**Kick-off: autonomous care robot for hospital wards**

Our customer leases ward equipment to hospitals and repairs it on site. They want a robot that drives itself to a patient, reads pulse, breathing and temperature without touching, and puts a nurse on a screen. It saves staff a round of every room. They will take 500 a year.

**What it must do**
- Drive at 1 m/s, on ramps up to 1:12 in any direction, and over square door sills of 10 mm.
- Turn on the spot within an 850 mm circle.
- Read a patient from about 0.9 m, with the face anywhere from 950 to 1,600 mm above the floor.
- Show a picture at least 250 mm wide, on a touch screen.
- Carry 3 kg of loose accessories.
- Run 8 hours on a charge. The customer's docks charge 21.6 V lithium packs. Steady driving may draw 150 W.
- Stop from full speed within 0.7 m when the emergency stop is pressed or power fails.

**Limits**
- Footprint within 400 x 550 mm and height within 1,300 mm, so that it passes beside beds and staff see over it.
- 15 kg at most without accessories: one technician lifts it into a van.
- A forward knock of 35 N on its highest part must break nothing.
- Floors are mopped wet, and everything within reach is wiped with disinfectant daily.
- ISO 13482 for personal care robots applies.

**Service**
A technician changes the battery or a drive wheel on the ward in 30 minutes, with hand tools, and leaves the upper half standing.

**Cost**
4,000 euros built, with tooling spread over three years. Processes and suppliers are open.

---

**What the ward asks of the wheels**

I budget 12.9 kg for the robot, so 15.9 kg with accessories. On a 1:12 ramp gravity pulls with 15.9 x 9.81 x 0.083 = 13 N, and rolling adds perhaps 3 N. On 125 mm wheels that is 0.5 N m each. The sill asks more. To climb a square edge of 10 mm from rest, a wheel of 62.5 mm radius needs a grip of 0.65 and, with 43 N on it, 43 x 0.0625 x 0.54 = 1.5 N m. So the sill sizes the motor: 2 N m rated, 3.7 peak, at 153 rpm for 1 m/s.

It also sets the layout. With driven wheels at the tail, 40 mm castors meet the sill first, and each needs a push of 1.7 times its own load. With 70 N on them that is 120 N, while the driven wheels grip with about 60 N. Driven wheels in the middle turn in a smaller circle, but then need springs to stay on the floor while a castor rides over the sill. I put them in front, 134 mm ahead of the column's foot, with two castors at the tail. An acetal skid between the castors, 4 mm off the floor, lifts the tail by the first 6 mm of the edge, and the castors roll up the rest. The price is a wider turn: with the head tilted fully back the robot sweeps 730 mm.

A geared motor inboard of each wheel would add about 60 mm a side and leave under 100 mm between the two, where the power board needs 140. It would also whine at night. I choose an outrunner inside each wheel: an 88 x 14 mm stator on a turned carrier, with the magnet ring in the rim. The axle turns in two 6001 bearings. Up to the back of its bracket, the drive reaches only 30 mm inboard of the tyre's middle.

**Standing up, and stopping**

I estimate the centre of mass 37 mm ahead of the column and 350 mm high, to be weighed. The robot then tips forward at 9.81 x 97/350 = 2.7 m/s². The controller brakes at 1.5. A small fixed castor under the nose, 14 mm off the floor, catches a short shove.

On the level the emergency stop needs no friction brake. Relays lay the motor windings on resistors, which give 2 m/s² at 1 m/s and less as the robot slows: 1²/2 = 0.5 m. This works without power. The button has two contacts, which the controller compares, and a latch shuts off both bridges.

**A frame that needs no tool**

A cast base would need its own tool for 500 pieces a year. Under the cost aim I take a laser-cut 4.76 mm plate of 5052 aluminium, and stand two sawn 6063 tubes on it, 19.05 x 25.4 x 1.6 mm, leaning 10 degrees forward. A 35 N knock at the head, 950 mm above the upper foot bolt, gives each tube 16.6 N m. With a section modulus of 898 mm³ there, that is 19 MPa. Sleeves keep the bolts from crushing the tubes; at the foot they also act as dowels in reamed holes and set the lean.

Above, two 3.04 mm ribs and six identical square bars carry tray, speakers, camera and neck. One bar drawing for six places serves the cost aim too.

**Aiming the head**

The sensor head sits on top of the 13.3 inch screen, whose picture is 296 mm wide, and both tilt together, so that what looks at the patient also faces them. The axis is 852 mm up and the head's centre 244 mm above it. At 0.9 m, a range of -15 to +55 degrees reaches faces from about 850 to 1,750 mm. Turning left and right is left to the wheels.

A worm drive would hold the screen without power, but it can't give way: 35 N x 0.244 m = 8.5 N m would go into its teeth. I lay a 28 mm planetary gear motor on the axis, inside the milled knuckle, rated 3 N m and stalling at 4.5. At one end a PTFE-faced ring of 1.2 N m holds the screen, whose weight I estimate at 0.96 N m at most. Together they ask 2.2 N m, 72% of the rating. At the other end a spring ring slips at 3.5 N m, below the stall. With both rings the head gives way at about 4.7/0.244 = 19 N, until a hardened pin stops it 3 degrees past its range. The encoder reads the output, so a slip loses no angle.

**Covers that come apart round a standing column**

Thermoformed covers would need bosses bonded in and their edges trimmed. Printed ones cost as much at the five-hundredth as at the first. So the visible covers are moulded, mostly in PC-ABS with 2.5 mm walls, and drafted. On base, column, torso and neck they meet in half laps. The base parts into a front cover, a rear shell and a skirt. Eight screws from below free the first two; the cover slides forward through the column's arch, and the shell is lifted over the wheels and goes backward. The skirt carries no lead and drops off.

The windows are smoked polycarbonate. Behind the one in the nose and behind the neck's front, printed masks in black PA12 keep each emitter's light out of its receiver; in the head, black foam does it.

**Power and leads**

The pack is 21.6 V and 10.5 Ah, 227 Wh, flat under the plate. The motors' rail stays on the pack, which takes back braking energy; three 12 V converters feed the rest. The harness climbs inside the tubes, in rubber grommets that keep it off edges and bolts, and crosses the tilt axis within 2 mm of its centre, so that tilting hardly pulls on it.

**Building and mending it**

Wheels, castors, boards and tubes go on the plate first, then battery, torso frame and column covers. The base closes round the column; speakers, torso, knuckle, screen and head follow. For either repair, both base covers and the skirt come off, with fourteen screws from below and the lidar's plug. The battery's plug is then pulled through a hatch, and four screws free the tray. A wheel takes two M5 screws from above and two plugs, and the unit drops out.

**Check against the brief**

- Speed 1 m/s: met by the motor's rating. Ramp: 0.5 of 2 N m. Standing across it: met by estimate, about 10 degrees at worst against 4.8.
- Sill of 10 mm: torque met; the grip of 0.65 is to be tested on wet floors.
- Turning circle: met, 730 mm of 850. Footprint: met, 350 x 450 mm of 400 x 550, about 460 long with the head tilted back, and 540 once the nose is moved forward for its castor. Height: met, about 1,165 mm of 1,300.
- Mass: met, 12.9 kg budgeted of 15; brakes, cells, longer nose and ballast may add 2.1 kg between them, and their weights are to be worked out. Accessories of 3 kg: met, 29.4 x 0.184/2 = 2.7 N m in each rib, about 14 MPa at its narrowest, where 5052-H32 yields at 160.
- Face heights and picture: met, 850 to 1,750 mm for 950 to 1,600, and 296 mm for 250. Readings at 0.9 m: to be tested.
- Pack voltage: met. Whether the two contacts under the tail, 44 mm apart, fit the docks is to be asked of the customer. Steady driving: met, 2 x 50 W for the wheels, 26 W for computers, display and sensors and 10 W for the tray's charging coil, 136 of 150 W before converter losses; a ramp takes only 16 N x 1 m/s = 16 W at the wheels.
- Eight hours: missed, even with the charging coil off. Those 26 W, converter losses and gentle driving come to about 32 W, and 227/32 is 7 hours. It needs six more cells, about 0.35 kg, and a larger tray to hold them: 21.6 x 14/8 = 38 W, which leaves 6 W for the wheel brakes and nothing over, so the draw is to be measured. The coil must stay off away from the dock, and for the cells' ageing a lower draw or a still larger pack is to be worked out.
- Stop within 0.7 m: met on the level, 0.5 m empty and 0.5 x 15.9/12.9 = 0.62 m loaded, which leaves the relays 0.08 s to drop. Missed on a ramp: the resistors hold nothing at rest, and it creeps down 1:12 at 0.8/2 = 0.4 m/s empty, 0.5 loaded. Each driven wheel needs a spring-applied brake that stops and holds it there, at a cost in room and money, and weaker resistors, so that both together stay below 2.7 m/s².
- Knock of 35 N: strength met by the tubes at 19 MPa, where 6063-T6 yields at 170, and by the ribs at 54 and the screen's frame at 63, with the clutch slipping; at the head's top edge the frame sees 63 x 200/134 = 94. Missed if the push lasts, since the robot then falls. The feet of the tubes' sheet brackets, which bend across their thickness, are to be tested.
- Mopping and disinfectant: missed, and to be tested once mended. The wheels have only a 0.75 mm gap round their covers, the tilt joint no seal, and the vents of head, screen and skirt and the speakers' cloth let liquid in: seals, shielded vents and a wipeable cloth must be designed.
- ISO 13482: missed as long as the robot creeps on a ramp and the tipping, the pinch and the hidden stop button below are not mended; to be tested after that.
- 30-minute repairs: the upper half stays standing; the time is to be tested. With the skirt 22 mm off the floor, a stand must first be devised that raises the robot and still lets skirt and wheels drop.
- Cost: not costed; parts, labour and the moulds' share over 1,500 robots must be added up against 4,000 euros. Laser-cut plate, sawn stock, repeated bars and one encoder board for all three driven axes serve it.

Other weak spots must go too. A steady forward push of 126 x 97/1,100 = 11 N on the head lifts the castors, and the nose castor won't hold the robot against one that goes on. It must go 80 mm forward, and the base's nose with it, which leaves 14 - 144/12 = 2 mm under the castor at the foot of a ramp. Even there it holds at most 126 x 241/1,100 = 28 N, so ballast within 15 kg is to be worked out, for sideways pushes too. The gap between neck and screen closes at full tilt; the clutch limits the pinch to about 3.5/0.075 = 47 N at the screen's foot, but nearer the axis it is harder. A soft bellows must keep fingers out; its drag, and room for its folds where the gap closes, are to be worked out. The stop button faces forward and can't be seen from behind, where a second must go, in series; its place, in sight and within reach, and the way of its lead are to be worked out. The floor sensors are only a last guard: at full speed the depth camera must see a stair first. While it has no clear view, the controller holds 0.15 m/s: with 0.1 s to react, it stops in 0.015 + 0.15²/(2 x 1.5) = 0.023 m. The sensors look 0.064 m ahead of the wheels but sit 0.03 m further in, so an edge 45 degrees aslant leaves 0.034 m; edges more aslant are to be tested.

None of these changes, the brakes and the larger pack included, is in the model yet, and all of them hold up its release.

design.py (build123d, millimetres) builds the pieces and their assembly, and ends with product, the parts list, where each made piece names the folder of its shop programs. Its other words: bodies: what moves as one, the first standing still; joins: how the copies of a body hold; joints: a tree, each at 0 in the pose drawn; holds_by: the pair that keeps a setting, or hand, or load; rolls: how it runs on the floor; cables: drawn only; order: each copy with the way it comes from, and how far; show: about six seconds of the product at work; along: threaded on before the wire is fixed; carries: the load of its use; yearly: how many are made in a year; spec: the ratings, loads, sizes and flows of such a product; drives: what moves each axis; tools: tool points with their payload. Part 1 of 4:

FILE: design.py
import math
from functools import cache
from itertools import accumulate

from build123d import *


def sin(degrees):
    return math.sin(math.radians(degrees))


def cos(degrees):
    return math.cos(math.radians(degrees))


def both(*spots):
    """Each spot on the left and on the right."""
    return [(side * x, *rest) for x, *rest in spots for side in (-1, 1)]


def ring(radius, count, first=0):
    return [(radius * cos(first + 360 * k / count), radius * sin(first + 360 * k / count)) for k in range(count)]


def grid(wide, high, x=0, y=0):
    return [(x + a * wide / 2, y + b * high / 2) for b in (-1, 1) for a in (-1, 1)]


# +y is forward, and the column stands at y = 0.
SIDES = (-1, 1)
WALL, DRAFT, BOSS_DRAFT, SEAM = 2.5, 1.5, 0.75, 0.6  # moulded covers: wall, drafts, depth of a seam line
CORNER, ROOT, SHUT_OFF = WALL / 2, 0.8, 3.5  # radius where two walls meet and at the root of a rib or boss; lean of an edge at which the mould's halves shut
REBATE, TONGUE, TONGUE_H, LAP_PLAY = 1.3, (1.45, 2.5), 2, 0.2  # covers meet in a half lap; its faces, from the outside
THIN, HEAVY, PLATE = 1.21, 3.04, 4.76  # sheet gauges
BOARD = 1.6
BOSS_D, PILOT_D, SHANK_D, WELL_D = 7, 2.8, 3.8, 8  # for 3.5 screws in plastic
CLEAR = {2: 2.4, 2.5: 2.9, 3: 3.4, 4: 4.5, 5: 5.5, 8: 8.5}
STANDOFF_D, CLINCH_D, SINK_D, C, FINE_C = 4.2, 5.4, 9, 0.5, 0.3  # holes for pressed-in fasteners, M4 countersink, lead-in chamfers
PITCH = {2: 0.4, 2.5: 0.45, 3: 0.5, 4: 0.7, 5: 0.8, 8: 1.25}

# Base
FLOOR_GAP, BASE_RIM = 22, 48
BASE_PLAN = [(0, 230), (70, 228), (126, 222), (158, 208), (171, 179), (175, 115), (175, 45), (169, -15), (151, -73), (120, -133), (80, -184), (42, -211), (0, -220)]
BASE_FLANK = [(BASE_RIM, 0), (100, 3), (150, 11), (200, 24)]  # height, set in by
BASE_RIDGE = [(247, 46, 22), (228, 88, 62), (200, 119, 91), (160, 144, 116), (105, 166, 139), (50, 179, 152), (0, 183, 153), (-70, 178, 146), (-150, 168, 136), (-245, 151, 119)]  # y, height in the middle and at the flank
BASE_CREASE = 14
BASE_SEAM = [(141, 240, SHUT_OFF), (137, 150, SHUT_OFF), (134, 70, BOSS_DRAFT), (124, 22, BOSS_DRAFT), (96, 2, BOSS_DRAFT)]  # x and y at the deck's height, and the lean of its edges
COVER_TAIL, COVER_GAP, COVER_LAP = (56, -6), 0.3, 4  # the front cover's seam goes on round the deck's floor: radius, y
COVER_PEG, COVER_PEG_D, COVER_TAB = (0, -52, 166.3), 6, (16, 20)  # a peg under the deck finds a tab of the shell
RIM_RIDGE = [(215, 113, 104), (190, 132, 123), (160, 150, 141), (105, 172, 164), (65, 184, 177), (40, 192, 188), (18, 198, 196), (-6, 198, 196), (-24, 192, 190), (-42, 181, 177), (-72, 164, 158)]  # the raised rim that runs forward from the column's legs
RIM_W, RIM_Y, RIM_R, RIM_EDGE, RIM_DRAFT = 210, (-66, 196), (14, 42), 4.5, 3
DECK_RIDGE = [(215, 101, 98), (160, 138, 135), (105, 160, 158), (55, 169, 168), (0, 170, 170), (-110, 170, 170)]
DECK_W, DECK_Y, DECK_R, DECK_Z = 114, (-62, 159), (55, 23), 171
NOSE_W, NOSE_TOP, NOSE_R, NOSE_LAP = 190, 78, 10, 5
NOSE = Plane((0, 0, 0), x_dir=(-1, 0, 0), z_dir=(0, 1, 0))  # Y up, Z forward
SKIRT_FLANK = [(FLOOR_GAP, 13), (30, 7), (39, 3.5), (BASE_RIM - 0.3, 1.5)]
SKIRT_TONGUE, SKIRT_TONGUE_H = (2.85, 4.2), 2.6  # it stands inside the rims of shell and cover
COVER_TOWERS, SHELL_TOWERS = both((92, 186, 95), (112, 40, 143)), both((148, 40, 136), (112, -72, 139))  # x, y, height at which they meet the skirt
TOWERS, TOWER_COLLAR, TOWER_PILOT = COVER_TOWERS + SHELL_TOWERS, 2, 23  # the pilots core the bosses out up to the wall
SKIRT_SCREWS = both((62, 200), (90, 130), (100, -110))
CLIFFS = [*both((108, 198), (132, -38)), (0, -189)]  # floor sensors
CLIFF_D, CLIFF_WELL, CLIFF_FLARE = 9, 10, 6  # they sit in the chassis and look down open cones of the skirt
CONTACTS, CONTACT_D, CONTACT_H, CONTACT_SHANK, CONTACT_L = both((22, -187)), 14, 3, 9, 16  # they hang from the chassis and stand out under the skirt
COWL_D, COWL_TOP_D, COWL_H, LIDAR_D, LIDAR_H = 67, 47, 51, 41, 19
LIDAR_SCREWS, LIDAR_LEAD_D, LIDAR_POST = ring(14, 3, 90), 9, (5, 1, COWL_H - WALL)

# Chassis and running gear
CHASSIS_Z, CHASSIS_INSET = 50.6, 9
CHASSIS_TOP = CHASSIS_Z + PLATE
INSULATOR, INSULATOR_T, NUT_H = (4.1, 6, 10, 2), 1, 3.2  # a contact's shoulder washers: bore, spigot, flange, spigot's length
CONTACT_Z, LUG_Z = CHASSIS_Z - INSULATOR_T, CHASSIS_TOP + INSULATOR_T + NUT_H  # its ring terminal lies between two M4 nuts
CONTACT_TIP = FLOOR_GAP - CONTACT_H - CONTACT_Z
CONTACT_OUTSIDE = [(4 - 2 * C, CONTACT_L), (4, CONTACT_L - C), (4, 0), (CONTACT_SHANK, 0), (CONTACT_SHANK, CONTACT_TIP + 8.5), (CONTACT_D, CONTACT_TIP + 6)]
WHEEL_D, TYRE_W, TRACK, AXLE_Y = 125, 26, 276, 134  # the driven wheels lead: they carry two thirds of the weight, and meet a sill first
WHEELS = [Plane((side * TRACK / 2, AXLE_Y, WHEEL_D / 2), x_dir=(0, side, 0), z_dir=(side, 0, 0)) for side in SIDES]  # Z outward, Y up
RIM_D, RIM_LIP_D, RIM_BORE, RIM_IN, RIM_DISC = 105, 107.5, 99, -17, 9
STATOR_D, STATOR_BORE, STACK, TEETH, TOOTH_W, STATOR_YOKE, COILS = 88, 40, (-10, 4), 18, 5, 50, (27, 41)
WINDING_W, AIR_GAP, POLE_T = (8.4, 12.4), 0.6, 1.5  # a coil widens with its slot; behind the magnets the rotor's steel ring returns their flux
CARRIER_D, CARRIER_PILOT, CARRIER_Z = 53, 34, (-21, -16, 3)  # ends of the pilot, the flange and the hub
BEARING_6001, BEARING_6700, PRESS = (12, 28, 8), (10, 15, 4), 0.02  # ISO 15; a fixed ring's interference
WAVE_H = 1.4
AXLE_D, AXLE_FLANGE, AXLE_END, CLIP_D, CLIP_GROOVE = BEARING_6001[0], 36, -27, 11.5, 1.1  # groove to DIN 471
JOURNAL = AXLE_D + 0.01  # m5, ground
OUTER_SEAT, INNER_SEAT, CARRIER_LAND, SEAT_D = CARRIER_Z[2] - BEARING_6001[2] - WAVE_H, CARRIER_Z[0] + BEARING_6001[2], 23, BEARING_6001[1]
RING_SPACER = (15, OUTER_SEAT + WAVE_H - INNER_SEAT, AXLE_D + 0.1)  # between the inner rings: diameter, length, bore
# Turned profiles: (diameter, z), each from its free end inward
CARRIER_HUB = [(STATOR_BORE - 2 * C, CARRIER_Z[2]), (STATOR_BORE - 0.05, CARRIER_Z[2] - C), (STATOR_BORE - 0.05, STACK[0]), (CARRIER_D, STACK[0])]
CARRIER_SPIGOT = [(CARRIER_PILOT - 2 * C, CARRIER_Z[0]), (CARRIER_PILOT, CARRIER_Z[0] + C), (CARRIER_PILOT, CARRIER_Z[1]), (CARRIER_D, CARRIER_Z[1])]
OUTER_BORE = [(SEAT_D + 2 * C, CARRIER_Z[2]), (SEAT_D + 0.02, CARRIER_Z[2] - C), (SEAT_D + 0.02, OUTER_SEAT), (CARRIER_LAND, OUTER_SEAT)]
INNER_BORE = [(SEAT_D + 2 * C, CARRIER_Z[0]), (SEAT_D - PRESS, CARRIER_Z[0] + C), (SEAT_D - PRESS, INNER_SEAT), (CARRIER_LAND, INNER_SEAT)]
RIM_OUTSIDE = [(RIM_D - 2, TYRE_W / 2), (RIM_D, TYRE_W / 2 - 1), (RIM_D, -TYRE_W / 2), (RIM_LIP_D, -TYRE_W / 2)]
RIM_INSIDE = [(RIM_BORE + 2 * C, RIM_IN), (RIM_BORE, RIM_IN + C), (RIM_BORE, STACK[1]), (RIM_BORE - 4, STACK[1]), (RIM_BORE - 4, RIM_DISC)]
AXLE_OUTSIDE = [(AXLE_D - 2 * C, AXLE_END), (JOURNAL, AXLE_END + C), (JOURNAL, CARRIER_Z[2]), (16, CARRIER_Z[2]), (16, CARRIER_Z[2] + 0.6), (AXLE_FLANGE, CARRIER_Z[2] + 0.6)]
AXLE_PILOT = [(AXLE_D - 2 * C, RIM_DISC + 3 + C), (AXLE_D - 0.04, RIM_DISC + 3), (AXLE_D - 0.04, RIM_DISC)]
RIM_SCREWS, CARRIER_SCREWS, PHASE_HOLE, PHASE_GROMMET = ring(13, 4, 45), grid(40, 20), (0, 35), (9, 5.5, 13, 1.3)
# A motor's bracket rises through a notch of the chassis, and its two ears bear on the underside, so that the whole wheel comes out downward.
BRACKET_T, BRACKET_W, BRACKET_TOP, BRACKET_BORE, BRACKET_R = 12.7, 56, 26, 15, 5.5
BRACKET_EARS, BRACKET_FEET, EAR_H, BRACKET_NOTCH = 94, 40, 12.5, (100, 68)  # over the ears, to their screws; the notch's floor and width
BRACKET_SEAT, BRACKET_RECESS, BRACKET_CBORE = (CARRIER_PILOT + 0.05, 3.9), (24, 6), (7.5, 3)  # diameter, depth; the seat's floor shuts in the inboard bearing
BRACKET_FACE = CARRIER_Z[1] - THIN
BRACKET_BACK, BRACKET_FOOT = BRACKET_FACE - BRACKET_T, CHASSIS_Z - WHEEL_D / 2
BRACKET_SCREWS = both(*[(TRACK / 2 + BRACKET_FACE - BRACKET_T / 2, AXLE_Y + side * BRACKET_FEET) for side in SIDES])
MAGNET, MAGNET_SEAT = (6, 2.5), 6.1
ENCODER_D, ENCODER_SCREWS = 25, both((9.5, 0))
CASTOR_D, CASTOR_H, CASTOR_TRAIL, CASTOR_SWING, CASTOR_STUD = 40, 49, 16, 85, 15
CASTOR_AXLE = Location((CASTOR_TRAIL, 0, CASTOR_D / 2 - CASTOR_H), (90, 0, 0))
CASTORS = both((45, -131))
SKID_T, SKID_ENDS, SKID_SOLE, SKID_LOW, SKID_TOE = 6, (-168, -94), (-140, -124), 4, 15  # a skid between the castors takes the tail over a sill, either way
SKID_SCREWS, SKID_PILOT = [(0, CASTORS[0][1] + by) for by in (-29, 0, 29)], (2.3, 13)
ROLLER_D, ROLLER_W, ROLLER_T, ROLLER_Y, ROLLER_H = 25, 13, 1.5, 198, 36.6  # a fixed castor under the nose, 14 off the floor: it catches the robot if it is pushed over forward
ROLLER_AXLE, ROLLER_SCREWS = Location((0, 0, ROLLER_D / 2 - ROLLER_H), (0, 90, 0)), both((15, ROLLER_Y))
BATTERY, BATTERY_Y, PAD, PAD_R, PAD_T, PAD_FITTED = (150, 196, 21.5), 14, (146, 190), 5, 3, 2
HATCH, HATCH_Y = (84, 26), 137  # the battery's plug and the fuse are reached through it from below
BATTERY_SCREWS = grid(178, 144, 0, BATTERY_Y)
CHASSIS_NUTS = [*SKIRT_SCREWS, *BATTERY_SCREWS, *ROLLER_SCREWS]
POWER_BOARD, POWER_Y, POWER_HOLES = (140, 76), 154, grid(130, 66)
DRIVE_BOARD, DRIVE_Y, DRIVE_HOLES = (184, 80), 72, grid(140, 70)
COMPUTER, COMPUTER_Y, COMPUTER_HOLES = (85, 56), -3, grid(78, 49)
BOARD_Z = CHASSIS_Z + 16
BOARD_POSTS = [(x, y + at) for at, holes in ((POWER_Y, POWER_HOLES), (DRIVE_Y, DRIVE_HOLES), (COMPUTER_Y, COMPUTER_HOLES)) for x, y in holes]
RANGERS = [(side * x, y, -side * yaw) for x, y, yaw in ((18, 213, 7), (48, 211, 20), (78, 208, 33)) for side in SIDES]
RANGER, RANGER_EYES, RANGER_EYE_Z = (18, 9, 16), 3, 11  # emitter and receiver lie each side of its middle
MASK_HALF, MASK_H, MASK_GAP, SEPTUM, RANGER_CONE = 98, 14, 0.25, 1, 14  # a black mask keeps the two apart right up to the pane

# Column
LEAN, FOOT_Z = 10, 185
COLUMN = Plane((0, 0, FOOT_Z), x_dir=(0, sin(LEAN), cos(LEAN)), z_dir=(0, cos(LEAN), -sin(LEAN)))  # X up the column, Y right, Z forward
COLUMN_ENDS, COLUMN_HALF, COLUMN_T, COLUMN_EDGE, COLUMN_CROWN = (2, 398), (95, 100), 20, 7, 2.5
ARCH_W, ARCH_TOP, ARCH_R, ARCH_FLARE = 131, 100, 28, 14
COLUMN_PINS, COLUMN_PIN, COLUMN_GRIP = [(u, side * 58) for u in (125, 235, 345) for side in SIDES], (3.2, 6), 0.08  # gripper pins hold the two covers' seam shut
SPINE, SPINE_WALL, SPINE_X, SPINE_ENDS = (19.05, 25.4), 1.6, 80, (-100, 398)
SPINE_FEET, SPINE_BARS, SLEEVE_HOLE = (-85, -40), (310, 385), 9.5
SLEEVE_D, SLEEVE_L = SLEEVE_HOLE - 0.1, SPINE[0] - SPINE_WALL + 0.3  # a sleeve passes the spine's inner wall and clamps its outer one
LEAN_HOLE, LEAN_SPIGOT, SLEEVE_BORE = 7, SPINE_WALL + HEAVY - 0.44, 5.2  # at the foot it goes on as a hollow dowel, through reamed holes of spine and bracket, which set the lean
SLEEVE_OUTSIDE = [(LEAN_HOLE - 2 * FINE_C, SLEEVE_L + LEAN_SPIGOT), (LEAN_HOLE - 0.02, SLEEVE_L + LEAN_SPIGOT - FINE_C), (LEAN_HOLE - 0.02, SLEEVE_L), (SLEEVE_D, SLEEVE_L)]
SPINE_LANE, GROMMET_SLOT, GROMMET_DEEP, GROMMET_T = 6.8, (11, 4), 7, 2  # a grommet in each end keeps the leads in two lanes, off the edges and the bolts
POST_Y = SPINE_FEET[0] * sin(LEAN)
POST_X, POST_FOOT, POST_W, POST_TOP = SPINE_X + SPINE[0] / 2, 27, 64, 156  # the spines' brackets
SLEEVE_X = POST_X - SPINE_WALL - SLEEVE_L
POST_SCREWS = both(*[(POST_X + 19, POST_Y + side * 20) for side in SIDES])
POST_BOLTS = [(0, FOOT_Z + SPINE_FEET[0] * cos(LEAN) - CHASSIS_TOP), *both(((SPINE_FEET[1] - SPINE_FEET[0]) * sin(LEAN), FOOT_Z + SPINE_FEET[1] * cos(LEAN) - CHASSIS_TOP))]

# Torso
TORSO_PULL, TORSO_Z, TRAY_Z = 52, 546, 766
TORSO = Plane((0, 96, TORSO_Z), x_dir=(0, -sin(TORSO_PULL), cos(TORSO_PULL)), z_dir=(0, cos(TORSO_PULL), sin(TORSO_PULL)))  # X from the chest's lower edge to the tray's tip, Y right


def level(along, height):
    """Where a height above the floor lies in the torso's section."""
    return (height - TORSO_Z - along * cos(TORSO_PULL)) / sin(TORSO_PULL)


# along, half width, seam; front: depth, corner, crown; back: depth, corner, crown
TORSO_ROWS = [
    (0, 70, -5, -1, 6, 0.5, -9, 6, 0.5), (3, 100, -4, 4, 8, 2, -11, 8, 0.5), (8, 122, -3, 11, 10, 4, -14, 10, 1), (16, 134, 2, 20, 12, 7, -19, 12, 1.5), (30, 138, 14, 33, 12, 8, -28, 16, 2),
    (50, 138, 31, 50, 12, 8, -37, 20, 4), (72, 138, 48, 67, 12, 8, -25, 24, 7), (124, 138, 81, 99, 12, 8, 16, 26, 9), (169, 138, 98, 114, 12, 7, 40, 26, 9), (213, 138, 93, 108, 12, 4, 45, 24, 8),
    *[(u, half, level(u, TRAY_Z - 11), level(u, TRAY_Z), 12, 0.02, level(u, under), 18, crown) for u, half, under, crown in ((248, 138, 727, 6), (270, 138, 731, 5), (300, 138, 735, 4), (325, 134, 738, 3), (344, 124, 741, 2))],
    (357, 106, -14, -2, 12, 0.1, -26, 14, 1), (364, 82, -19, -11, 10, 0.3, -27, 10, 0.5), (367, 62, -21, -17, 6, 0.5, -26, 6, 0.5)]
CHEST_SEAM = 96
TORSO_LAP = (30, 320)
CLOTH_T, CLOTH_ENDS = 0.6, (52, 232)
LOWER_SCREWS, LOWER_JOINT = [(34, side * 116) for side in SIDES], 12
MAT, MAT_R, MAT_Y, MAT_T, MAT_HOLE_D = (244, 132), (42, 12), -120, 1, 5
BIN, BIN_Y, BIN_R, BIN_H, BIN_SLOPE = (266, 170), -114, 48, 90, 6
BIN_Z = TRAY_Z + MAT_T

# Torso frame and speakers
BAR, BAR_L, BAR_CLEAR, BAR_TAPPED, BAR_THREAD = 12.7, 88, 24, 14, 12
RIB_X = BAR_L / 2
DOWELS, DOWEL, DOWEL_DEEP, DOWEL_HOLE = [(4, -4), (4, 4)], (2, 8), 5.5, 2.05  # two pins in its left end set each bar's angle
SPACER_D, SPACER_L = 12, POST_X - SPINE_WALL - RIB_X - HEAVY
SPACER_OUTSIDE = [(SLEEVE_D - 2 * C, SPACER_L), (SLEEVE_D, SPACER_L - C), (SLEEVE_D, SPACER_L - SLEEVE_L), (SPACER_D, SPACER_L - SLEEVE_L)]
RIB = [(39, 479), (63, 474), (80, 569), (81, 600), (70, 650), (52, 697), (27, 735), (-6, 756), (-55, TRAY_Z - WALL), (-147, TRAY_Z - WALL), (-147, 741), (-95, 737), (-50, 724), (-14, 696), (18, 680), (39, 679), (60, 601), (56, 574)]
RIB_WAYS, RIB_GROMMETS = [(-14, 727), (70, 594)], [(20, 15, 25, 3), (12, 8, 16, 3)]  # for the harness
SOUND_LEAN = 15
SOUND = Plane((0, 21, 632), x_dir=(1, 0, 0), z_dir=(0, -cos(SOUND_LEAN), -sin(SOUND_LEAN)))  # on the baffle's face; Z backward, Y up
BOX, BOX_DEEP, BOX_R, BAFFLE_T = (200, 76), 29, 8, 6
BAFFLE_SCREWS, BOX_BAR_Y = grid(182, 58), 22
WOOFER, MIDRANGE = (66, 24, 61, 53), (40, 18, 37, 33)  # frame, depth, cut-out, screw pitch
MIDS, TWEETERS, TWEETER_D = both((57, 15)), both((88, 12)), 16
RADIATORS, RADIATOR = both((61, -21)), (44, 22)
AMP_BOARD, AMP_Y, AMP_HOLES, AMP_POST = (72, 44), -13, grid(64, 36), 5
WOOFER_LEAD, MID_LEADS, BOX_LEAD_D = (-27, 12), both((39.5, 8)), 6
CELL_CORNER, CELL_WALL = (34.5, -8), 1.6  # each midrange driver has a closed cell of its own
BARS = [*[Plane(COLUMN.from_local_coords((u, 0, 0)), x_dir=(1, 0, 0), z_dir=COLUMN.z_dir) for u in SPINE_BARS],  # clearance holes along Z, tapped ones along Y
        Plane(SOUND.from_local_coords((0, BOX_BAR_Y, -BOX_DEEP - BAR / 2)), x_dir=(1, 0, 0), z_dir=SOUND.y_dir),
        Plane((0, 38, 691), x_dir=(1, 0, 0), z_dir=(0, 1, 0)),
        Plane((0, -72, TRAY_Z - WALL - BAR / 2), x_dir=(1, 0, 0), z_dir=(0, 1, 0)),
        Plane((0, -136, 750), x_dir=(1, 0, 0), z_dir=TORSO.z_dir)]
TRAY_BAR = TORSO.to_local_coords(BARS[5].origin)
TRAY_SCREWS = [(TRAY_BAR.X, side * BAR_CLEAR) for side in SIDES]
BACK_JOINTS = [*((spot, LOWER_JOINT) for spot in LOWER_SCREWS), *((spot, TRAY_BAR.Z - BAR / 2) for spot in TRAY_SCREWS)]
COLUMN_SCREWS = [(SPINE_BARS[1], side * BAR_CLEAR) for side in SIDES]
BIN_SCREWS = both((BAR_TAPPED, BARS[4].origin.Y))
MAT_HOLES = [*((x, y - MAT_Y, MAT_HOLE_D) for x, y in BIN_SCREWS), (0, BIN_Y - MAT_Y, 12)]  # the last takes the vestige of the bin's sprue
COIL, COIL_Y = (40, 40, 4), -101
NAV_CAMERA, NAV_EYES = (66, 20, 16), [(-24, 9), (-6, 7), (9, 7), (24, 9)]  # x, diameter
NAV_PLANE = BARS[3].offset(BAR / 2)

# Neck
NECK = Plane((0, 0, 0), x_dir=(0, 0, 1), z_dir=(0, 1, 0))  # X up, Y right, Z forward
NECK_ROWS = [  # as the torso's
    (664, 36, 66, 77, 4, 1, 50, 9, 2), (668, 46, 64, 79, 4, 1, 48, 9, 2), (679, 52, 60, 76, 5, 1, 42, 9, 2), (700, 52, 50, 67, 5, 1, 24, 9, 2), (722, 52, 36, 56, 5, 1, 0, 9, 2), (742, 52, 20, 44, 5, 1, -17, 9, 2), (760, 52, 11, 33, 5, 1, -17, 9, 2),
    (780, 52, 9, 27, 5, 1, -14, 9, 2), (812, 52, 11, 30, 5, 1, -10, 9, 2), (835, 52, 13, 35, 5, 1, -7, 9, 2), (850, 52, 14, 38, 5, 1, -5, 9, 2), (867, 52, 14, 33, 5, 1, -3, 8, 2), (879, 51, 13, 23, 5, 1, 1, 6, 1), (883, 49, 12, 16, 3, 0.5, 8, 3, 0.5)]
NECK_SCREWS, NECK_WINDOW, NECK_LAP = [(792, side * 30) for side in SIDES], (832, 878), (774, 842)

# Tilt joint
TILT, TILT_RANGE, OVERRUN, PIVOT = 10, (-15, 55), 3, (0, 20, 852)
AXIS = Plane(PIVOT, x_dir=(0, 1, 0), z_dir=(1, 0, 0))  # X forward, Y up, Z right
KNUCKLE = Plane(PIVOT, x_dir=(0, cos(TILT), sin(TILT)), z_dir=(1, 0, 0))
YOKE_BACK, YOKE_WEB, YOKE_BOLTS = -4, (770, 812), [(12, 714), (10, 738)]
YOKE_CHEEK = [(22, 705), (22, 790), (25, 818), (30, 838), (32, 852), (29, 863), (22, 867), (8, 866)]
BARREL_R, BARREL_HALF, ARM_L, ARM_Y = 16, 40, 38.5, (-11, 10)
MOTOR_D, MOTOR_L, MOTOR_FACE, MOTOR_PILOT, SHAFT_D, SHAFT_FLAT, SHAFT_L = 28, 47, 30, 13, 6, 2.5, 10.5
HUB_TURN = 70
MOTOR_SCREWS, HUB_SCREWS, ARM_SCREWS = ring(11, 4), [(10 * cos(HUB_TURN + by), 10 * sin(HUB_TURN + by)) for by in (-110, 0, 110)], grid(11, 66, -0.5)
CAP_D, CAP_L, HUB_D, HUB_SEAT, HUB_T, HUB_PLAY = 29, 10, 26, 14, 2, 0.2
MOTOR_BORE, MOTOR_CBORE, SHAFT_PLAY, ARM_THREAD = MOTOR_D + 0.1, (5, 4), 0.05, 10
CAP_FACE, CAP_FIT, CAP_THREAD = CAP_L - BARREL_HALF, CAP_D - 0.04, 4.5
LOCK_AT, LOCK_THREAD = (0, CAP_L / 2 - BARREL_HALF), 21  # the cap's set screw, reached along the arm
TILT_SEAT = BEARING_6700[1] - 0.012  # N7
# Two sprung rings: the left one bears the knuckle and holds the screen without power; the right one slips before the reducer is overloaded.
RING_D, RING_BORE, RING_GRIP, FRICTION_L, CLUTCH_L = BEARING_6700[0], 11.5, 0.08, 6, 6.5
CAP_BORE = [(RING_BORE + 2 * FINE_C, -BARREL_HALF), (RING_BORE, FINE_C - BARREL_HALF), (RING_BORE, FINE_C + FRICTION_L - BARREL_HALF), (10.6, FINE_C + FRICTION_L - BARREL_HALF)]
DRIVE_HUB_D, DRIVE_HUB_END, SENSOR_HUB_END, HUB_FACE, COLLAR_END = RING_D - 0.02, MOTOR_FACE + 2, 33, BARREL_HALF + HUB_PLAY, 48
HUB_SPIGOT = [(HUB_SEAT - 0.8, HUB_FACE), (HUB_SEAT - 0.03, HUB_FACE + 0.4), (HUB_SEAT - 0.03, RIB_X), (HUB_D, RIB_X)]  # along +Z from the axis' middle; the flange lies on the yoke's cheek
HUB_JOURNAL = [(RING_D - 2 * C, SENSOR_HUB_END), (RING_D, SENSOR_HUB_END + C), (RING_D, HUB_FACE)]
COLLAR_BORE = [(RING_BORE + 2 * FINE_C, HUB_FACE), (RING_BORE, HUB_FACE + FINE_C), (RING_BORE, HUB_FACE + FINE_C + CLUTCH_L), (10.2, HUB_FACE + FINE_C + CLUTCH_L)]
WIRE_WAY, WIRE_WAY_D, WIRE_EXIT, WIRE_SLOT = -22, 11, 29, (-3, 10, 6)  # the slot in the barrel's back: floor, width, top
CLIP_AT, CLIP_LOOP, CLIP_BAND, CLIP_REACH = (776, WIRE_WAY), 7, 1.2, 11.5  # the harness' clip on the yoke's web
CLIP_SCREW = (CLIP_AT[0], CLIP_AT[1] + CLIP_REACH)
PIN_D, PIN_L, PIN_R, PIN_ANGLE, PIN_HOLE, PIN_PLAY = 4, 12, 12.5, -130, 8.5, 0.5
PIN_BORE = PIN_D + 0.02  # F7
PIN_AT = (PIN_R * cos(PIN_ANGLE), PIN_R * sin(PIN_ANGLE))

# Screen
SCREEN = Plane(PIVOT, x_dir=(-1, 0, 0), z_dir=KNUCKLE.x_dir)  # X left, Y up the screen, Z out of its glass
SCREEN_W, SCREEN_TOP, SCREEN_FOOT, SCREEN_R, GLASS, BEZEL_T = 324, 143, -75, 18, 52, 4
SCREEN_H, SCREEN_Y, SCREEN_SEAM = SCREEN_TOP - SCREEN_FOOT, (SCREEN_TOP + SCREEN_FOOT) / 2, GLASS - BEZEL_T
SCREEN_RIDGE = [(158, 35, 27), (108, 25, 16), (55, 22, 11), (0, 22, 10), (-40, 17, 9), (-90, 9, 8)]  # y, depth behind the seam in the middle and at the edge
SCREEN_BACK = SCREEN.location * Location((0, 0, SCREEN_SEAM), (0, 180, 0))  # X right, Z backward
SCREEN_WALL, BEZEL_JOINT = 2, 2
PICTURE, PANEL, DISPLAY_Y = (296, 168), (308, 180, 3), 30  # 13.3 inch, 16:9
WINDOW, WINDOW_R, FOAM_T = (PICTURE[0] + 2.4, PICTURE[1] + 2.4), 2, 1
BEZEL_IN = GLASS - SCREEN_WALL
PANEL_BACK = BEZEL_IN - FOAM_T - PANEL[2]
EYE_Y, EMITTER, EYES = 129, (-68, 15, 9), [(-50, 10), (-7, 4), (8, 7), (51, 4)]  # x, diameter
RINGED_EYES, EYE_RING, EYE_RING_DEEP = [EYES[0], EYES[1], EYES[3]], 1, 0.3  # a sunk ring round three of them
CAMERA, CAMERA_X = (34, 11, 5), (-19, 20)  # each camera is a strip with its own USB bridge
MICS = both((98, EYE_Y), (134, EYE_Y))
BEZEL_SCREWS = both((86, 134), (70, -67), (138, -66))
LEDGE, LEDGE_GAP, LEDGE_T, BED_W, BED_T, BED_FITTED = (PANEL[0] - 5, PANEL[1] - 5), 150, 1, 5, 2, 1.4  # the display's rim lies on foam, on a ledge that is open at its top
FRAME, FRAME_Y, FRAME_SCREWS, TAB_W, TAB_BACK = (196, 125), 47.5, grid(180, 105, 0, 50.5), 48, 23
FRAME_WAIST, FRAME_BAY, TAB_WAY = 88, (39, 97), (8, 6)  # the bays leave the board's sockets open to the front
FACE_BOARD, FACE_Y, FACE_HOLES, FACE_POST = (140, 94), 75, grid(124, 70, 0, -7), 8
MODULE, FACE_MODULE_AT, HEAD_MODULE_AT = (36, 36, 4), (-34, 2), (0, 12)  # a computer module under its heat spreader
SOCKET_X, SOCKET_Z, SOCKET_D, SOCKET_HOLE, SOCKET_H, PLUG_TURN = -67, 34, 14, 14.5, 8, 60
USB_NOSE, USB_MOUTH, USB_DEEP = (8.3, 2.5, 1.1), (8.34, 2.56, 1.1), 6.2  # USB-C
MAIN_AT, MAIN_SEAT, MAIN_D, MAIN_WELL = (118, 84), 16.5, 12, 18  # the power button, in a shallow well of the screen's back
ANTENNA, ANTENNA_X = (35, 8, 0.8), 120  # inside the top wall

# Sensor head
SADDLE_W, SADDLE_Z, SADDLE_H, SADDLE_SKIRT, SADDLE_LIP, STEM_D = 70, (11.5, 47), 28, 16, 4, 22
SADDLE_Y = SCREEN_TOP + 0.3
SADDLE_SCREWS, SADDLE_SEAT, SADDLE_CBORE, STEM_SCREWS, STEM_THREAD = both((17, 29)), 10, 7.5, both((6, 0)), 10
STOP_D, STOP_HOLE, STOP_FLAT, STOP_H = 16, 16.2, 7.1, 15  # the stop button, keyed in a plate on the bracket's front
STOP_SCREWS, STOP_THREAD = both((18.5, 0)), 8
STOP_BAY = (23, 26)  # width and depth of the button's bay, which is open to the front and below
POCKETS, POCKET, POCKET_DEEP, POCKET_R = both((28, -31)), (10, 26), 25.5, 4.8  # the bracket is hollow from below
HEAD_W, HEAD_H, HEAD_FULL, HEAD_DRAFT, HEAD_BACK, HEAD_FRONT, HEAD_EDGE, HEAD_Y, HEAD_Z = 130, 132, 4, 3, 26, 26, 8, 244, 23
HEAD = Plane(SCREEN.from_local_coords((0, HEAD_Y, HEAD_Z)), x_dir=SCREEN.x_dir, z_dir=SCREEN.z_dir)
HEAD_PITCH = 102
HEAD_SCREWS = grid(HEAD_PITCH, HEAD_PITCH)
VENTS = [(31, 0, 28, 28), (-19, 23, 42, 11)]  # x, y, length and number of slots
VENT_W, VENT_PITCH, LABEL = 1.3, 3, (-19, -20, 44, 40)
INLET, INLET_Y = (18, 5), -59  # air comes in at the foot of the head's back
PLUG_X, HEAD_WINDOW = -24, (94, 24, 1.5)
CARRIER_FRONT, CARRIER_FOOT = 11, -61
HEAD_JOINT = CARRIER_FRONT - HEAVY  # the shells' bosses clamp the carrier's arms
STEM_TOP = HEAD_Y + CARRIER_FOOT - SADDLE_Y
HEAD_BOARD, HEAD_BOARD_Y, HEAD_HOLES, HEAD_POST = (84, 100), -10, grid(68, 62, 0, 3), 25
HEAD_BOARD_Z = CARRIER_FRONT - HEAD_POST
PLUG_Z = HEAD_BOARD_Z - BOARD - 1.6
HEAD_EYES, RADAR_AT, THERMAL_AT, THERMAL_D, LAMPS = both((16, 22)), (0, -27), (0, -4), 10, both((30, -4))
HEAD_MODULES = [*HEAD_EYES, RADAR_AT, THERMAL_AT]
EYE_D, LAMP_D, THERMAL_LENS = 13, 10, 9.3
SHADE, SHADE_R, SHADE_Y, SHADE_T, SHADE_PLAY = (80, 48), 12, 10, 12, 0.4  # black foam round each lens and lamp, up to the window
SHADE_HOLES = [(x, y, d + SHADE_PLAY) for spots, d in ((HEAD_EYES, EYE_D), (LAMPS, LAMP_D), ([THERMAL_AT], THERMAL_LENS)) for x, y in spots]


# ---------------------------------------------------------------- outer bodies

def paired(half):
    """A closed outline from its right half."""
    return half + [(-x, y) for x, y in half[-2:0:-1]]


def run(points):
    return [0, *accumulate(math.dist(a[:2], b[:2]) for a, b in zip(points, points[1:]))]


def smooth(points, closed=False):
    """A spline through points. A closed one is the base's plan, which runs level through its nose."""
    if not closed:
        return Edge.make_spline([Vector(*p) for p in points])
    plan = paired(BASE_PLAN)
    return Edge.make_spline([Vector(*p) for p in points + points[:1]], [Vector(1, 0, 0)] * 2, parameters=run(plan + plan[:1]), scale=False)


def moved(points, by, closed=False):
    """The points of a smooth curve, moved to its right."""
    curve = smooth(points, closed)
    ways = [curve.tangent_at(Vector(*p)) for p in points]
    return [(x + by * way.Y, y - by * way.X) for (x, y), way in zip(points, ways)]


def plan_loft(flank, inset):
    """The base's plan, lofted through a flank."""
    return Solid.make_loft([Wire([smooth([(x, y, z) for x, y in moved(paired(BASE_PLAN), lean + inset, True)], True)]) for z, lean in flank])


def roof(ridge, half, inset, floor):
    """All between a floor and a ridge line that falls toward x = -half and half."""
    wires = []
    for x in (-half, 0, half):
        top = [Vector(x, y, z) for y, z in moved([(row[0], row[2 if x else 1]) for row in ridge], -inset)]
        low = [top[-1], Vector(x, top[-1].Y, floor), Vector(x, top[0].Y, floor), top[0]]
        wires.append(Wire([Edge.make_spline(top, parameters=run(ridge)), *(Edge.make_line(a, b) for a, b in zip(low, low[1:]))]))
    return Solid.make_loft(wires)


def widest(body, way=1):
    """The largest face that looks up, or down."""
    return max((face for face in body.faces() if way * face.normal_at().Z > 0.5), key=lambda face: face.area)


def capped(walls, lid, radius):
    """Walls under a roof, with the crease between them rounded."""
    body = (walls & lid).solid()
    return body.fillet(radius, widest(body).edges())


def outline(wide, high, radius, x, y, z):
    """A rounded rectangle; two radii are those of its -y and its +y corners."""
    a, b, edges = wide / 2, high / 2, []
    for k, (sx, sy) in enumerate(((1, 1), (-1, 1), (-1, -1), (1, -1))):
        r = radius[sy > 0] if isinstance(radius, tuple) else radius
        edges.append(Edge.make_circle(r, Plane((x + sx * (a - r), y + sy * (b - r), z)), 90 * k, 90 * k + 90))
    return Wire([edge for p, q in zip(edges, edges[1:] + edges[:1]) for edge in (p, Edge.make_line(p @ 1, q @ 0))])


def slab(wide, high, radius, z0, z1, draft=DRAFT, at=(0, 0), inset=0.0):
    """A rounded rectangle at z0 that narrows toward z1 by its draft."""
    less = lambda by: tuple(r - by for r in radius) if isinstance(radius, tuple) else radius - by
    ends = [(z0, inset), (z1, inset + abs(z1 - z0) * sin(draft) / cos(draft))]
    wires = [outline(wide - 2 * by, high - 2 * by, less(by), *at, z) for z, by in ends]
    return Solid.make_loft(wires, ruled=True) if draft else Solid.extrude(Face(wires[0]), (0, 0, z1 - z0))


def peg(spot, d, z0, z1, draft=0.0):
    """A round of diameter d at z0 that widens toward z1 by its draft."""
    plane, long = Plane((*spot[:2], z0), z_dir=(0, 0, z1 - z0)), abs(z1 - z0)
    return Solid.make_cone(d / 2, d / 2 + long * sin(draft), long, plane) if draft else Solid.make_cylinder(d / 2, long, plane)


def pilot(spot, d, mouth, floor):
    """A cored hole for a thread-forming screw; it narrows toward its floor."""
    return peg(spot, d, mouth, floor, -0.6)


def lead_in(spot, d, mouth, way, wide=C):
    """The chamfer at the mouth of a bore that runs on along way."""
    return Solid.make_cone(d / 2 + wide, d / 2, wide, Plane((*spot[:2], mouth), z_dir=(0, 0, way)))


def block(x0, x1, y0, y1, z0, z1):
    return Solid.make_box(abs(x1 - x0), abs(y1 - y0), abs(z1 - z0), Plane((min(x0, x1), min(y0, y1), min(z0, z1))))


def even(rows, count):
    """Rows at even steps, on curves that pass through the given ones and never overshoot them."""
    steps = [math.hypot(b[0] - a[0], max(abs(v - u) for u, v in zip(a[1:], b[1:]))) for a, b in zip(rows, rows[1:])]
    rates = [[(v - u) / (b[0] - a[0]) for u, v in zip(a, b)] for a, b in zip(rows, rows[1:])]
    slopes = [rates[0], *([2 * p * q / (p + q) if p * q > 0 else 0 for p, q in zip(a, b)] for a, b in zip(rates, rates[1:])), rates[-1]]
    out = []
    for i in range(count):
        s, k = i * sum(steps) / (count - 1), 0
        while k < len(steps) - 1 and s > steps[k]:
            s, k = s - steps[k], k + 1
        t, h = s / steps[k], rows[k + 1][0] - rows[k][0]
        out.append([(1 + 2 * t) * (1 - t) ** 2 * a + t * (1 - t) ** 2 * h * p + t * t * (3 - 2 * t) * b + t * t * (t - 1) * h * q for a, b, p, q in zip(rows[k], rows[k + 1], slopes[k], slopes[k + 1])])
    return out


def bow(x, half, rim, top, corner, crown):
    """Half a section: from the rim up a drafted wall, round a corner and over a crown."""
    way, flat = math.copysign(1, top - rim), half - corner
    shoulder = top - way * crown
    knee = shoulder - way * 1.5 * crown * corner / flat
    lean = min(0.04 * abs(top - rim), 0.2 * corner)
    side = [[(x, s * half, rim), (x, s * (half - lean), rim + 0.85 * (knee - rim)), (x, s * (flat + 0.75 * corner), knee), (x, s * flat, shoulder)] for s in (1, -1)]
    return Wire([Edge.make_bezier(*side[0]), Edge.make_bezier(side[0][3], (x, 0, top + way * crown), side[1][3]), Edge.make_bezier(*side[1][::-1]), Edge.make_line(side[1][0], side[0][0])])


def stations(rows, side, inset, count=44):
    """The sections of a ribbon's front (side 1) or back (side -1), set in by a wall. A room or a cutter reaches past the seam."""
    rows = even([(rows[0][0] + inset, *rows[0][1:]), *rows[1:-1], (rows[-1][0] - inset, *rows[-1][1:])], count)
    rows = [(*row[:3], *(row[3:6] if side > 0 else row[6:])) for row in rows]
    out = []
    for k, (x, half, rim, top, corner, crown) in enumerate(rows):
        a, b = rows[max(k - 1, 0)], rows[min(k + 1, count - 1)]
        steep = lambda i: min(math.hypot(1, (b[i] - a[i]) / (b[0] - a[0])), 1.6)
        out.append((x, half - inset * steep(1), rim + side * (0.1 - 1.8 * abs(inset)), top - side * inset * steep(3), corner - 0.5 * inset, crown))
    return out


def ribbon(rows, side, inset=0.0):
    return Solid.make_loft([bow(*row) for row in stations(rows, side, inset)])


@cache
def torso(side, inset=0.0):
    return ribbon(TORSO_ROWS, side, inset)


@cache
def neck(side, inset=0.0):
    return ribbon(NECK_ROWS, side, inset)


def base_dome(inset):
    return (plan_loft(BASE_FLANK, inset) & roof(BASE_RIDGE, 185, inset, 0)).solid()


def creased(body, inset):
    return body.fillet(BASE_CREASE - inset, widest(body).outer_wire().edges())


def deck_well(inset):
    """All above the deck, with a round corner at its floor."""
    well = (slab(DECK_W, DECK_Y[1] - DECK_Y[0], DECK_R, 120, 215, -RIM_DRAFT, (0, sum(DECK_Y) / 2), -inset) - roof(DECK_RIDGE, 75, inset, 80)).solid()
    return well.fillet(CORNER + inset, widest(well, -1).edges())


def raised_rim(inset):
    rim = slab(RIM_W, RIM_Y[1] - RIM_Y[0], RIM_R, 110, 210, RIM_DRAFT, (0, sum(RIM_Y) / 2), inset) & roof(RIM_RIDGE, 110, inset, 90)
    return (rim - slab(DECK_W - 1, 80, 4, 100, 215, -RIM_DRAFT, (0, -46), -inset)).solid()


def base_body(inset=0.0):
    """The dome with the raised rim on it, and the deck sunk into both. All their edges are round but the crease."""
    rim = raised_rim(inset)
    body = (base_dome(inset) + rim.fillet(RIM_EDGE - inset, widest(rim).edges())).solid()
    body = (body.fillet(CORNER, widest(body).inner_wires()[0].edges()) - deck_well(inset)).solid()
    brink = min(widest(body).inner_wires()[0].edges(), key=lambda edge: (edge.center() - Vector(0, DECK_Y[0], DECK_Z)).length)
    return body.fillet(CORNER + WALL - inset, [brink])


def hollowed(body, room):
    """A cup from its outer body and its room, both standing on one plane."""
    floors = [shape.faces().sort_by(Axis.Z)[0] for shape in (body, room)]
    walls = [face for shape, floor in zip((body, room), floors) for face in shape.faces() if not face.is_same(floor)]
    return Solid(Shell([*walls, Face(floors[0].outer_wire(), [floors[1].outer_wire()])])).fix()


def skirt_body(inset=0.0):
    flank = [*SKIRT_FLANK[:-1], (SKIRT_FLANK[-1][0] + inset, SKIRT_FLANK[-1][1])]
    return plan_loft([(z + inset * (k == 0), lean - inset * (k == 0) * 0.4) for k, (z, lean) in enumerate(flank)], inset)


def column_body(side, inset=0.0):
    """Half the column with its arch; open at both ends."""
    past = 2 * inset
    ends = zip((COLUMN_ENDS[0] - past, COLUMN_ENDS[1] + past), COLUMN_HALF)
    body = Solid.make_loft([bow(u, half - inset, side * (0.1 - inset), side * (COLUMN_T - inset), COLUMN_EDGE - inset / 2, COLUMN_CROWN) for u, half in ends], ruled=True)
    knee = ARCH_FLARE - 0.4 * inset
    arch = [outline(2 * (ARCH_TOP + by), ARCH_W + 2 * by, ARCH_R + by, 0, 0, side * z) for z, by in ((-4, inset), (knee, inset + 0.5), (knee + 8, inset + 7.5))]
    return (body - Solid.make_loft(arch, ruled=True)).solid()


@cache
def screen_body(inset=0.0):
    """The screen's back, from the seam backward along Z."""
    walls = slab(SCREEN_W, SCREEN_H, SCREEN_R, -inset, 45, at=(0, SCREEN_Y), inset=inset)
    return capped(walls, roof(SCREEN_RIDGE, 170, inset, -8), 4.5 - inset)


def pan(wide, high, radius, deep, edge, inset=0.0, draft=DRAFT, at=(0, 0)):
    """A drafted tub from its rim at z = 0 to a floor at z = deep, with a round edge."""
    way = math.copysign(1, deep)
    body = slab(wide, high, radius, -way * inset, deep - way * inset, draft, at, inset)
    return body.fillet(edge - inset, body.faces().sort_by(Axis.Z)[-1 if deep > 0 else 0].edges())


def bin_body(inset=0.0):
    """The bin on z = 0; its rim rises toward the neck."""
    body = slab(*BIN, BIN_R, inset, BIN_H + 20, -DRAFT, inset=inset)
    body = body.fillet(6 - inset, body.faces().sort_by(Axis.Z)[0].edges())
    return body if inset else (body - Pos(0, 0, BIN_H) * Rot(BIN_SLOPE, 0, 0) * block(-200, 200, -200, 200, 0, 60)).solid()


# ---------------------------------------------------------------- moulded covers

def nose_opening():
    """Its sides lean"""
    half = lambda z: NOSE_W / 2 + (NOSE_TOP - NOSE_R - z) * sin(SHUT_OFF)
    window = Face(Wire.make_polygon([(side * half(z), 215, z) for side, z in ((1, FLOOR_GAP), (1, NOSE_TOP), (-1, NOSE_TOP), (-1, FLOOR_GAP))]))
    return Solid.extrude(window.fillet_2d(NOSE_R, window.vertices().group_by(Axis.Z)[-1]), (0, 25, 0))


def cover_plan(by):
    """All within the front cover's seam, moved outward; it widens toward the top."""
    wires, (radius, middle) = [], COVER_TAIL
    for z in (BASE_RIM - 8, 215):
        outs = [by + (z - DECK_Z) * sin(lean) for *_, lean in BASE_SEAM]
        seam, r = [Vector(*moved([row[:2] for row in BASE_SEAM], -out)[k], z) for k, out in enumerate(outs)], radius + outs[-1]
        knee, tail = Vector(r, seam[-1].Y, z), Vector(r, middle, z)
        half = [Edge.make_spline(seam, parameters=run(BASE_SEAM)), Edge.make_line(seam[-1], knee), Edge.make_line(knee, tail)]
        other = [edge.mirror(Plane.YZ) for edge in half]
        wires.append(Wire([*half, Edge.make_three_point_arc(tail, (0, middle - r, z), other[2] @ 1), *other[::-1], Edge.make_line(other[0] @ 0, seam[0])]))
    return Solid.make_loft(wires, ruled=True)


def cover_tab(top, play=0.0):
    return slab(*COVER_TAB, 4, COVER_PEG[2] - WALL - play, top, 0, (0, COVER_PEG[1] - 3), -play)


@cache
def base_wall():
    """Shell and cover in one, with their bosses and the sockets that hold the column's feet."""
    leg_x, leg_w = (ARCH_W / 2 + COLUMN_HALF[0]) / 2, COLUMN_HALF[0] - ARCH_W / 2
    with BuildPart() as room:
        add(creased(base_body(WALL), WALL))
        add([*(peg(spot, BOSS_D, spot[2], 190, BOSS_DRAFT) for spot in TOWERS), peg((0, 0), 40, DECK_Z - 4, DECK_Z, 20), cover_tab(DECK_Z)], mode=Mode.SUBTRACT)
    with BuildPart() as outside:
        add(base_body())
        add(peg((0, 0), COWL_D, DECK_Z, DECK_Z - 3, 10))  # level seat of the lidar's cowl
    with BuildPart() as wall:
        add(hollowed(creased(outside.part.solid(), 0), room.part))
        sockets = [slab(leg_w + 1.6, 2 * COLUMN_T - 0.4, 2, 176, 210, -1, (side * leg_x, 1.5)) for side in SIDES]
        add(sockets + [pilot(spot, PILOT_D, spot[2] - 1, spot[2] + TOWER_PILOT) for spot in TOWERS], mode=Mode.SUBTRACT)
    return wall.part


def base_ledge(inset, play=0.0):
    """What lies under the cover's lap; there is none across the raised rim."""
    across = [block(side * (COVER_TAIL[0] - 10), side * (RIM_W / 2 + 3 - play), COVER_TAIL[1] + play, 60, 100, 220) for side in SIDES]
    return creased((base_dome(inset) - deck_well(inset) - across).solid(), inset) - cover_plan(-COVER_LAP - play)


def make_base_shell(drilled=True):
    """The tail and both flanks. It is open toward the nose, and comes off backward past the column."""
    with BuildPart() as opening:
        add(cover_plan(COVER_GAP))
        add([base_ledge(TONGUE[0]), cover_tab(COVER_PEG[2], 0.1)], mode=Mode.SUBTRACT)
        if drilled:
            add(peg(COVER_PEG, COVER_PEG_D, 160, DECK_Z))
    with BuildPart() as shell:
        add(base_wall())
        add(opening.part, mode=Mode.SUBTRACT)
    return shell.part

def make_base_cover(drilled=True):
    """The nose, the raised rim and the deck with the lidar. It comes off forward through the column's arch, and bares the boards."""
    with BuildPart() as extent:
        add(cover_plan(-COVER_GAP))
        add([base_ledge(REBATE, COVER_GAP), cover_tab(COVER_PEG[2] + 0.7, COVER_GAP)], mode=Mode.SUBTRACT)
        add(peg(COVER_PEG, COVER_PEG_D - 0.3, COVER_PEG[2] - TONGUE_H, DECK_Z, 1))
        add([nose_opening(), *(peg(spot, CLEAR[2.5], 160, 175) for spot in LIDAR_SCREWS), *[peg((0, 0), LIDAR_LEAD_D, 160, 175)] * drilled], mode=Mode.SUBTRACT)
    with BuildPart() as cover:
        add(base_wall())
        add(extent.part, mode=Mode.INTERSECT)
    return cover.part


def skirt_wells(more=0.0):
    """The hollows of the towers, the bosses and the floor sensors' cones, which open downward."""
    tops = [*((spot, spot[2]) for spot in TOWERS), *((spot, CHASSIS_Z) for spot in SKIRT_SCREWS)]
    return [*(peg(spot, WELL_D + 1 + 2 * more, top - WALL + more, FLOOR_GAP - 2, BOSS_DRAFT) for spot, top in tops), *(peg(spot, CLIFF_WELL + 2 * more, CHASSIS_Z - 0.3, FLOOR_GAP - 2, CLIFF_FLARE) for spot in CLIFFS)]


def skirt_tongue():
    """All round, but for the nose window."""
    (outer, inner), low, top = SKIRT_TONGUE, BASE_RIM - 1, BASE_RIM + SKIRT_TONGUE_H
    tongue = plan_loft([(low, outer), (top, outer + 0.1)], 0) - plan_loft([(low - 1, inner + 0.05), (top + 1, inner - 0.05)], 0)
    return tongue - slab(NOSE_W + 2 * NOSE_LAP + 2, 40, 1, low - 1, top + 1, -DRAFT, BASE_PLAN[0])


def make_skirt():
    """It carries no lead, and comes off downward. A collar on each tower centres the boss that stands on it."""
    floor = FLOOR_GAP + WALL
    with BuildPart() as skirt:
        add(skirt_body())
        add(skirt_body(WALL), mode=Mode.SUBTRACT)
        add([peg(spot, WELL_D + 5, spot[2] + TOWER_COLLAR, floor - 1, BOSS_DRAFT) for spot in TOWERS] + [peg(spot, WELL_D + 5, CHASSIS_Z, floor - 1, BOSS_DRAFT) for spot in SKIRT_SCREWS])
        add([peg(spot, CLIFF_WELL + 4, CHASSIS_Z - 0.3, floor - 1, CLIFF_FLARE) for spot in CLIFFS])
        fillet(widest(skirt.part).edges(), CORNER)
        add(skirt_tongue())
        add(skirt_wells() + [peg(spot, BOSS_D + 0.3, spot[2], spot[2] + TOWER_COLLAR, 15) for spot in TOWERS], mode=Mode.SUBTRACT)
        add([peg(spot, SHANK_D, spot[2] - 4, spot[2] + 1) for spot in TOWERS] + [peg(spot, CLEAR[4], 45, 52) for spot in SKIRT_SCREWS], mode=Mode.SUBTRACT)
        with BuildSketch(Plane.XY.offset(FLOOR_GAP - 1)):
            with Locations(both((TRACK / 2 - 2, AXLE_Y))):
                RectangleRounded(TYRE_W + 9, 107, 8)
            with Locations((0, CASTORS[0][1])):
                SlotCenterToCenter(2 * CASTORS[1][0], CASTOR_SWING)
            with Locations((0, ROLLER_Y)):
                RectangleRounded(ROLLER_W + 10, ROLLER_D + 4, 3)
            with Locations(CONTACTS):
                Circle(CONTACT_D / 2 + 0.3)
            with Locations(both((64, 160))), GridLocations(7, 0, 5, 1):  # air inlets
                SlotOverall(36, 3, rotation=90)
        extrude(amount=8, mode=Mode.SUBTRACT)
    return skirt.part


def nose_slice(outer, inner, half, z0, z1):
    """What lies between two insets of the base's nose."""
    nose, wires = smooth(paired(BASE_PLAN), True), []
    line = [(x, nose.find_intersection_points(Axis((x, 0, 0), (0, 1, 0))).sort_by(Axis.Y)[-1].Y) for x in (half * k / 3 for k in range(-3, 4))]
    for z in (z0, z1):
        lean = (z - BASE_RIM) * BASE_FLANK[1][1] / (BASE_FLANK[1][0] - BASE_RIM)
        front, back = ([Vector(x, y - by - lean, z) for x, y in line] for by in (outer, inner))
        wires.append(Wire([Edge.make_spline(front), Edge.make_line(front[-1], back[-1]), Edge.make_spline(back[::-1]), Edge.make_line(back[0], front[0])]))
    return Solid.make_loft(wires, ruled=True)


def make_nose_window():
    """Dark, but clear to the range sensors' infrared."""
    with BuildPart() as pane:
        add(NOSE.to_local_coords(nose_slice(WALL + 0.05, WALL + 2.05, NOSE_W / 2 + NOSE_LAP, BASE_RIM + 0.5, NOSE_TOP + NOSE_LAP)))
    return pane.part


def flared(left, right, half, long, *angles):
    """A tunnel along +Z, from x = left to right; it opens to the left, to the right, and up and down by these angles."""
    a, b, c = (long * sin(angle) / cos(angle) for angle in angles)
    ends = [(left, right, half, 0), (left - a, right + b, half + c, long)]
    return Solid.make_loft([Wire.make_polygon([(x0, -y, z), (x1, -y, z), (x1, y, z), (x0, y, z)]) for x0, x1, y, z in ends], ruled=True)


def make_range_mask():
    """On the six range sensors' faces: a strip close behind the nose window, with a tunnel for each emitter and each receiver."""
    middle, front = CHASSIS_TOP + RANGER_EYE_Z, WALL + 2.05 + MASK_GAP
    faces = [Location((x, y, middle), (0, 0, yaw)) * Location((0, RANGER[1] / 2, 0), (-90, 0, 0)) for x, y, yaw in RANGERS]
    ends, wide = (middle - MASK_H / 2, middle + MASK_H / 2), 2 * RANGER_EYES - SEPTUM / 2
    with BuildPart() as mask:
        add([face * flared(-RANGER[0] / 2, RANGER[0] / 2, MASK_H, 24, 6, 6, 0) for face in faces])
        add(nose_slice(0, front + 1.5, MASK_HALF + 2, ends[0] - 1, ends[1] + 1))
        add(nose_slice(front, 30, MASK_HALF, *ends), mode=Mode.INTERSECT)
        add([face * Rot(0, 0, turn) * flared(SEPTUM / 2, wide, 2.3, 20, 0, RANGER_CONE, RANGER_CONE) for face in faces for turn in (0, 180)], mode=Mode.SUBTRACT)
    return mask.part


def cowl_body(inset=0.0):
    r, top = COWL_D / 2 - inset, Vector(COWL_TOP_D / 2 - inset, 0, COWL_H - inset)
    foot = Vector(r, 0, -inset)
    side = Edge.make_bezier(foot, (r - 0.6, 0, 22), (r - 3, 0, 40 - inset / 2), top)
    corners = [top, Vector(0, 0, top.Z), Vector(0, 0, foot.Z), foot]
    return Solid.revolve(Face(Wire([side, *(Edge.make_line(a, b) for a, b in zip(corners, corners[1:]))])), 360, Axis.Z)


def make_cowl():
    with BuildPart() as cowl:
        add(cowl_body())
        add(cowl_body(WALL), mode=Mode.SUBTRACT)
        fillet(widest(cowl.part, -1).edges(), ROOT)
        with Locations((0, 0, COWL_H)):
            with Locations(LIDAR_SCREWS):
                Hole(CLEAR[2.5] / 2, 4)
            Hole(LIDAR_LEAD_D / 2, 4)
    return cowl.part


def column_wells(more=0.0):
    return [peg(spot, WELL_D + 2 * more, -BAR / 2 - WALL + more, -COLUMN_T - 2, BOSS_DRAFT) for spot in COLUMN_SCREWS]


def column_plan(inset, z0, z1):
    """The column's outline on its seam, set in."""
    (u0, u1), (low, high) = COLUMN_ENDS, (half - inset for half in COLUMN_HALF)
    plan = Solid.extrude(Face(Wire.make_polygon([(u0, -low, z0), (u1, -high, z0), (u1, high, z0), (u0, low, z0)])), (0, 0, z1 - z0))
    return plan - slab(2 * ARCH_TOP, ARCH_W, ARCH_R, z0 - 1, z1 + 1, 0, inset=-inset)


def column_length(side):
    """All between a cover's two open ends, which lean."""
    (u0, u1), lean = COLUMN_ENDS, 2 * COLUMN_T * sin(SHUT_OFF)
    ends = [(u0 - lean, -1), (u1 + lean, -1), (u1 - lean, 1), (u0 + lean, 1)]
    return Solid.extrude(Face(Wire.make_polygon([(u, -2 * COLUMN_HALF[1], way * side * 2 * COLUMN_T) for u, way in ends])), (0, 4 * COLUMN_HALF[1], 0))
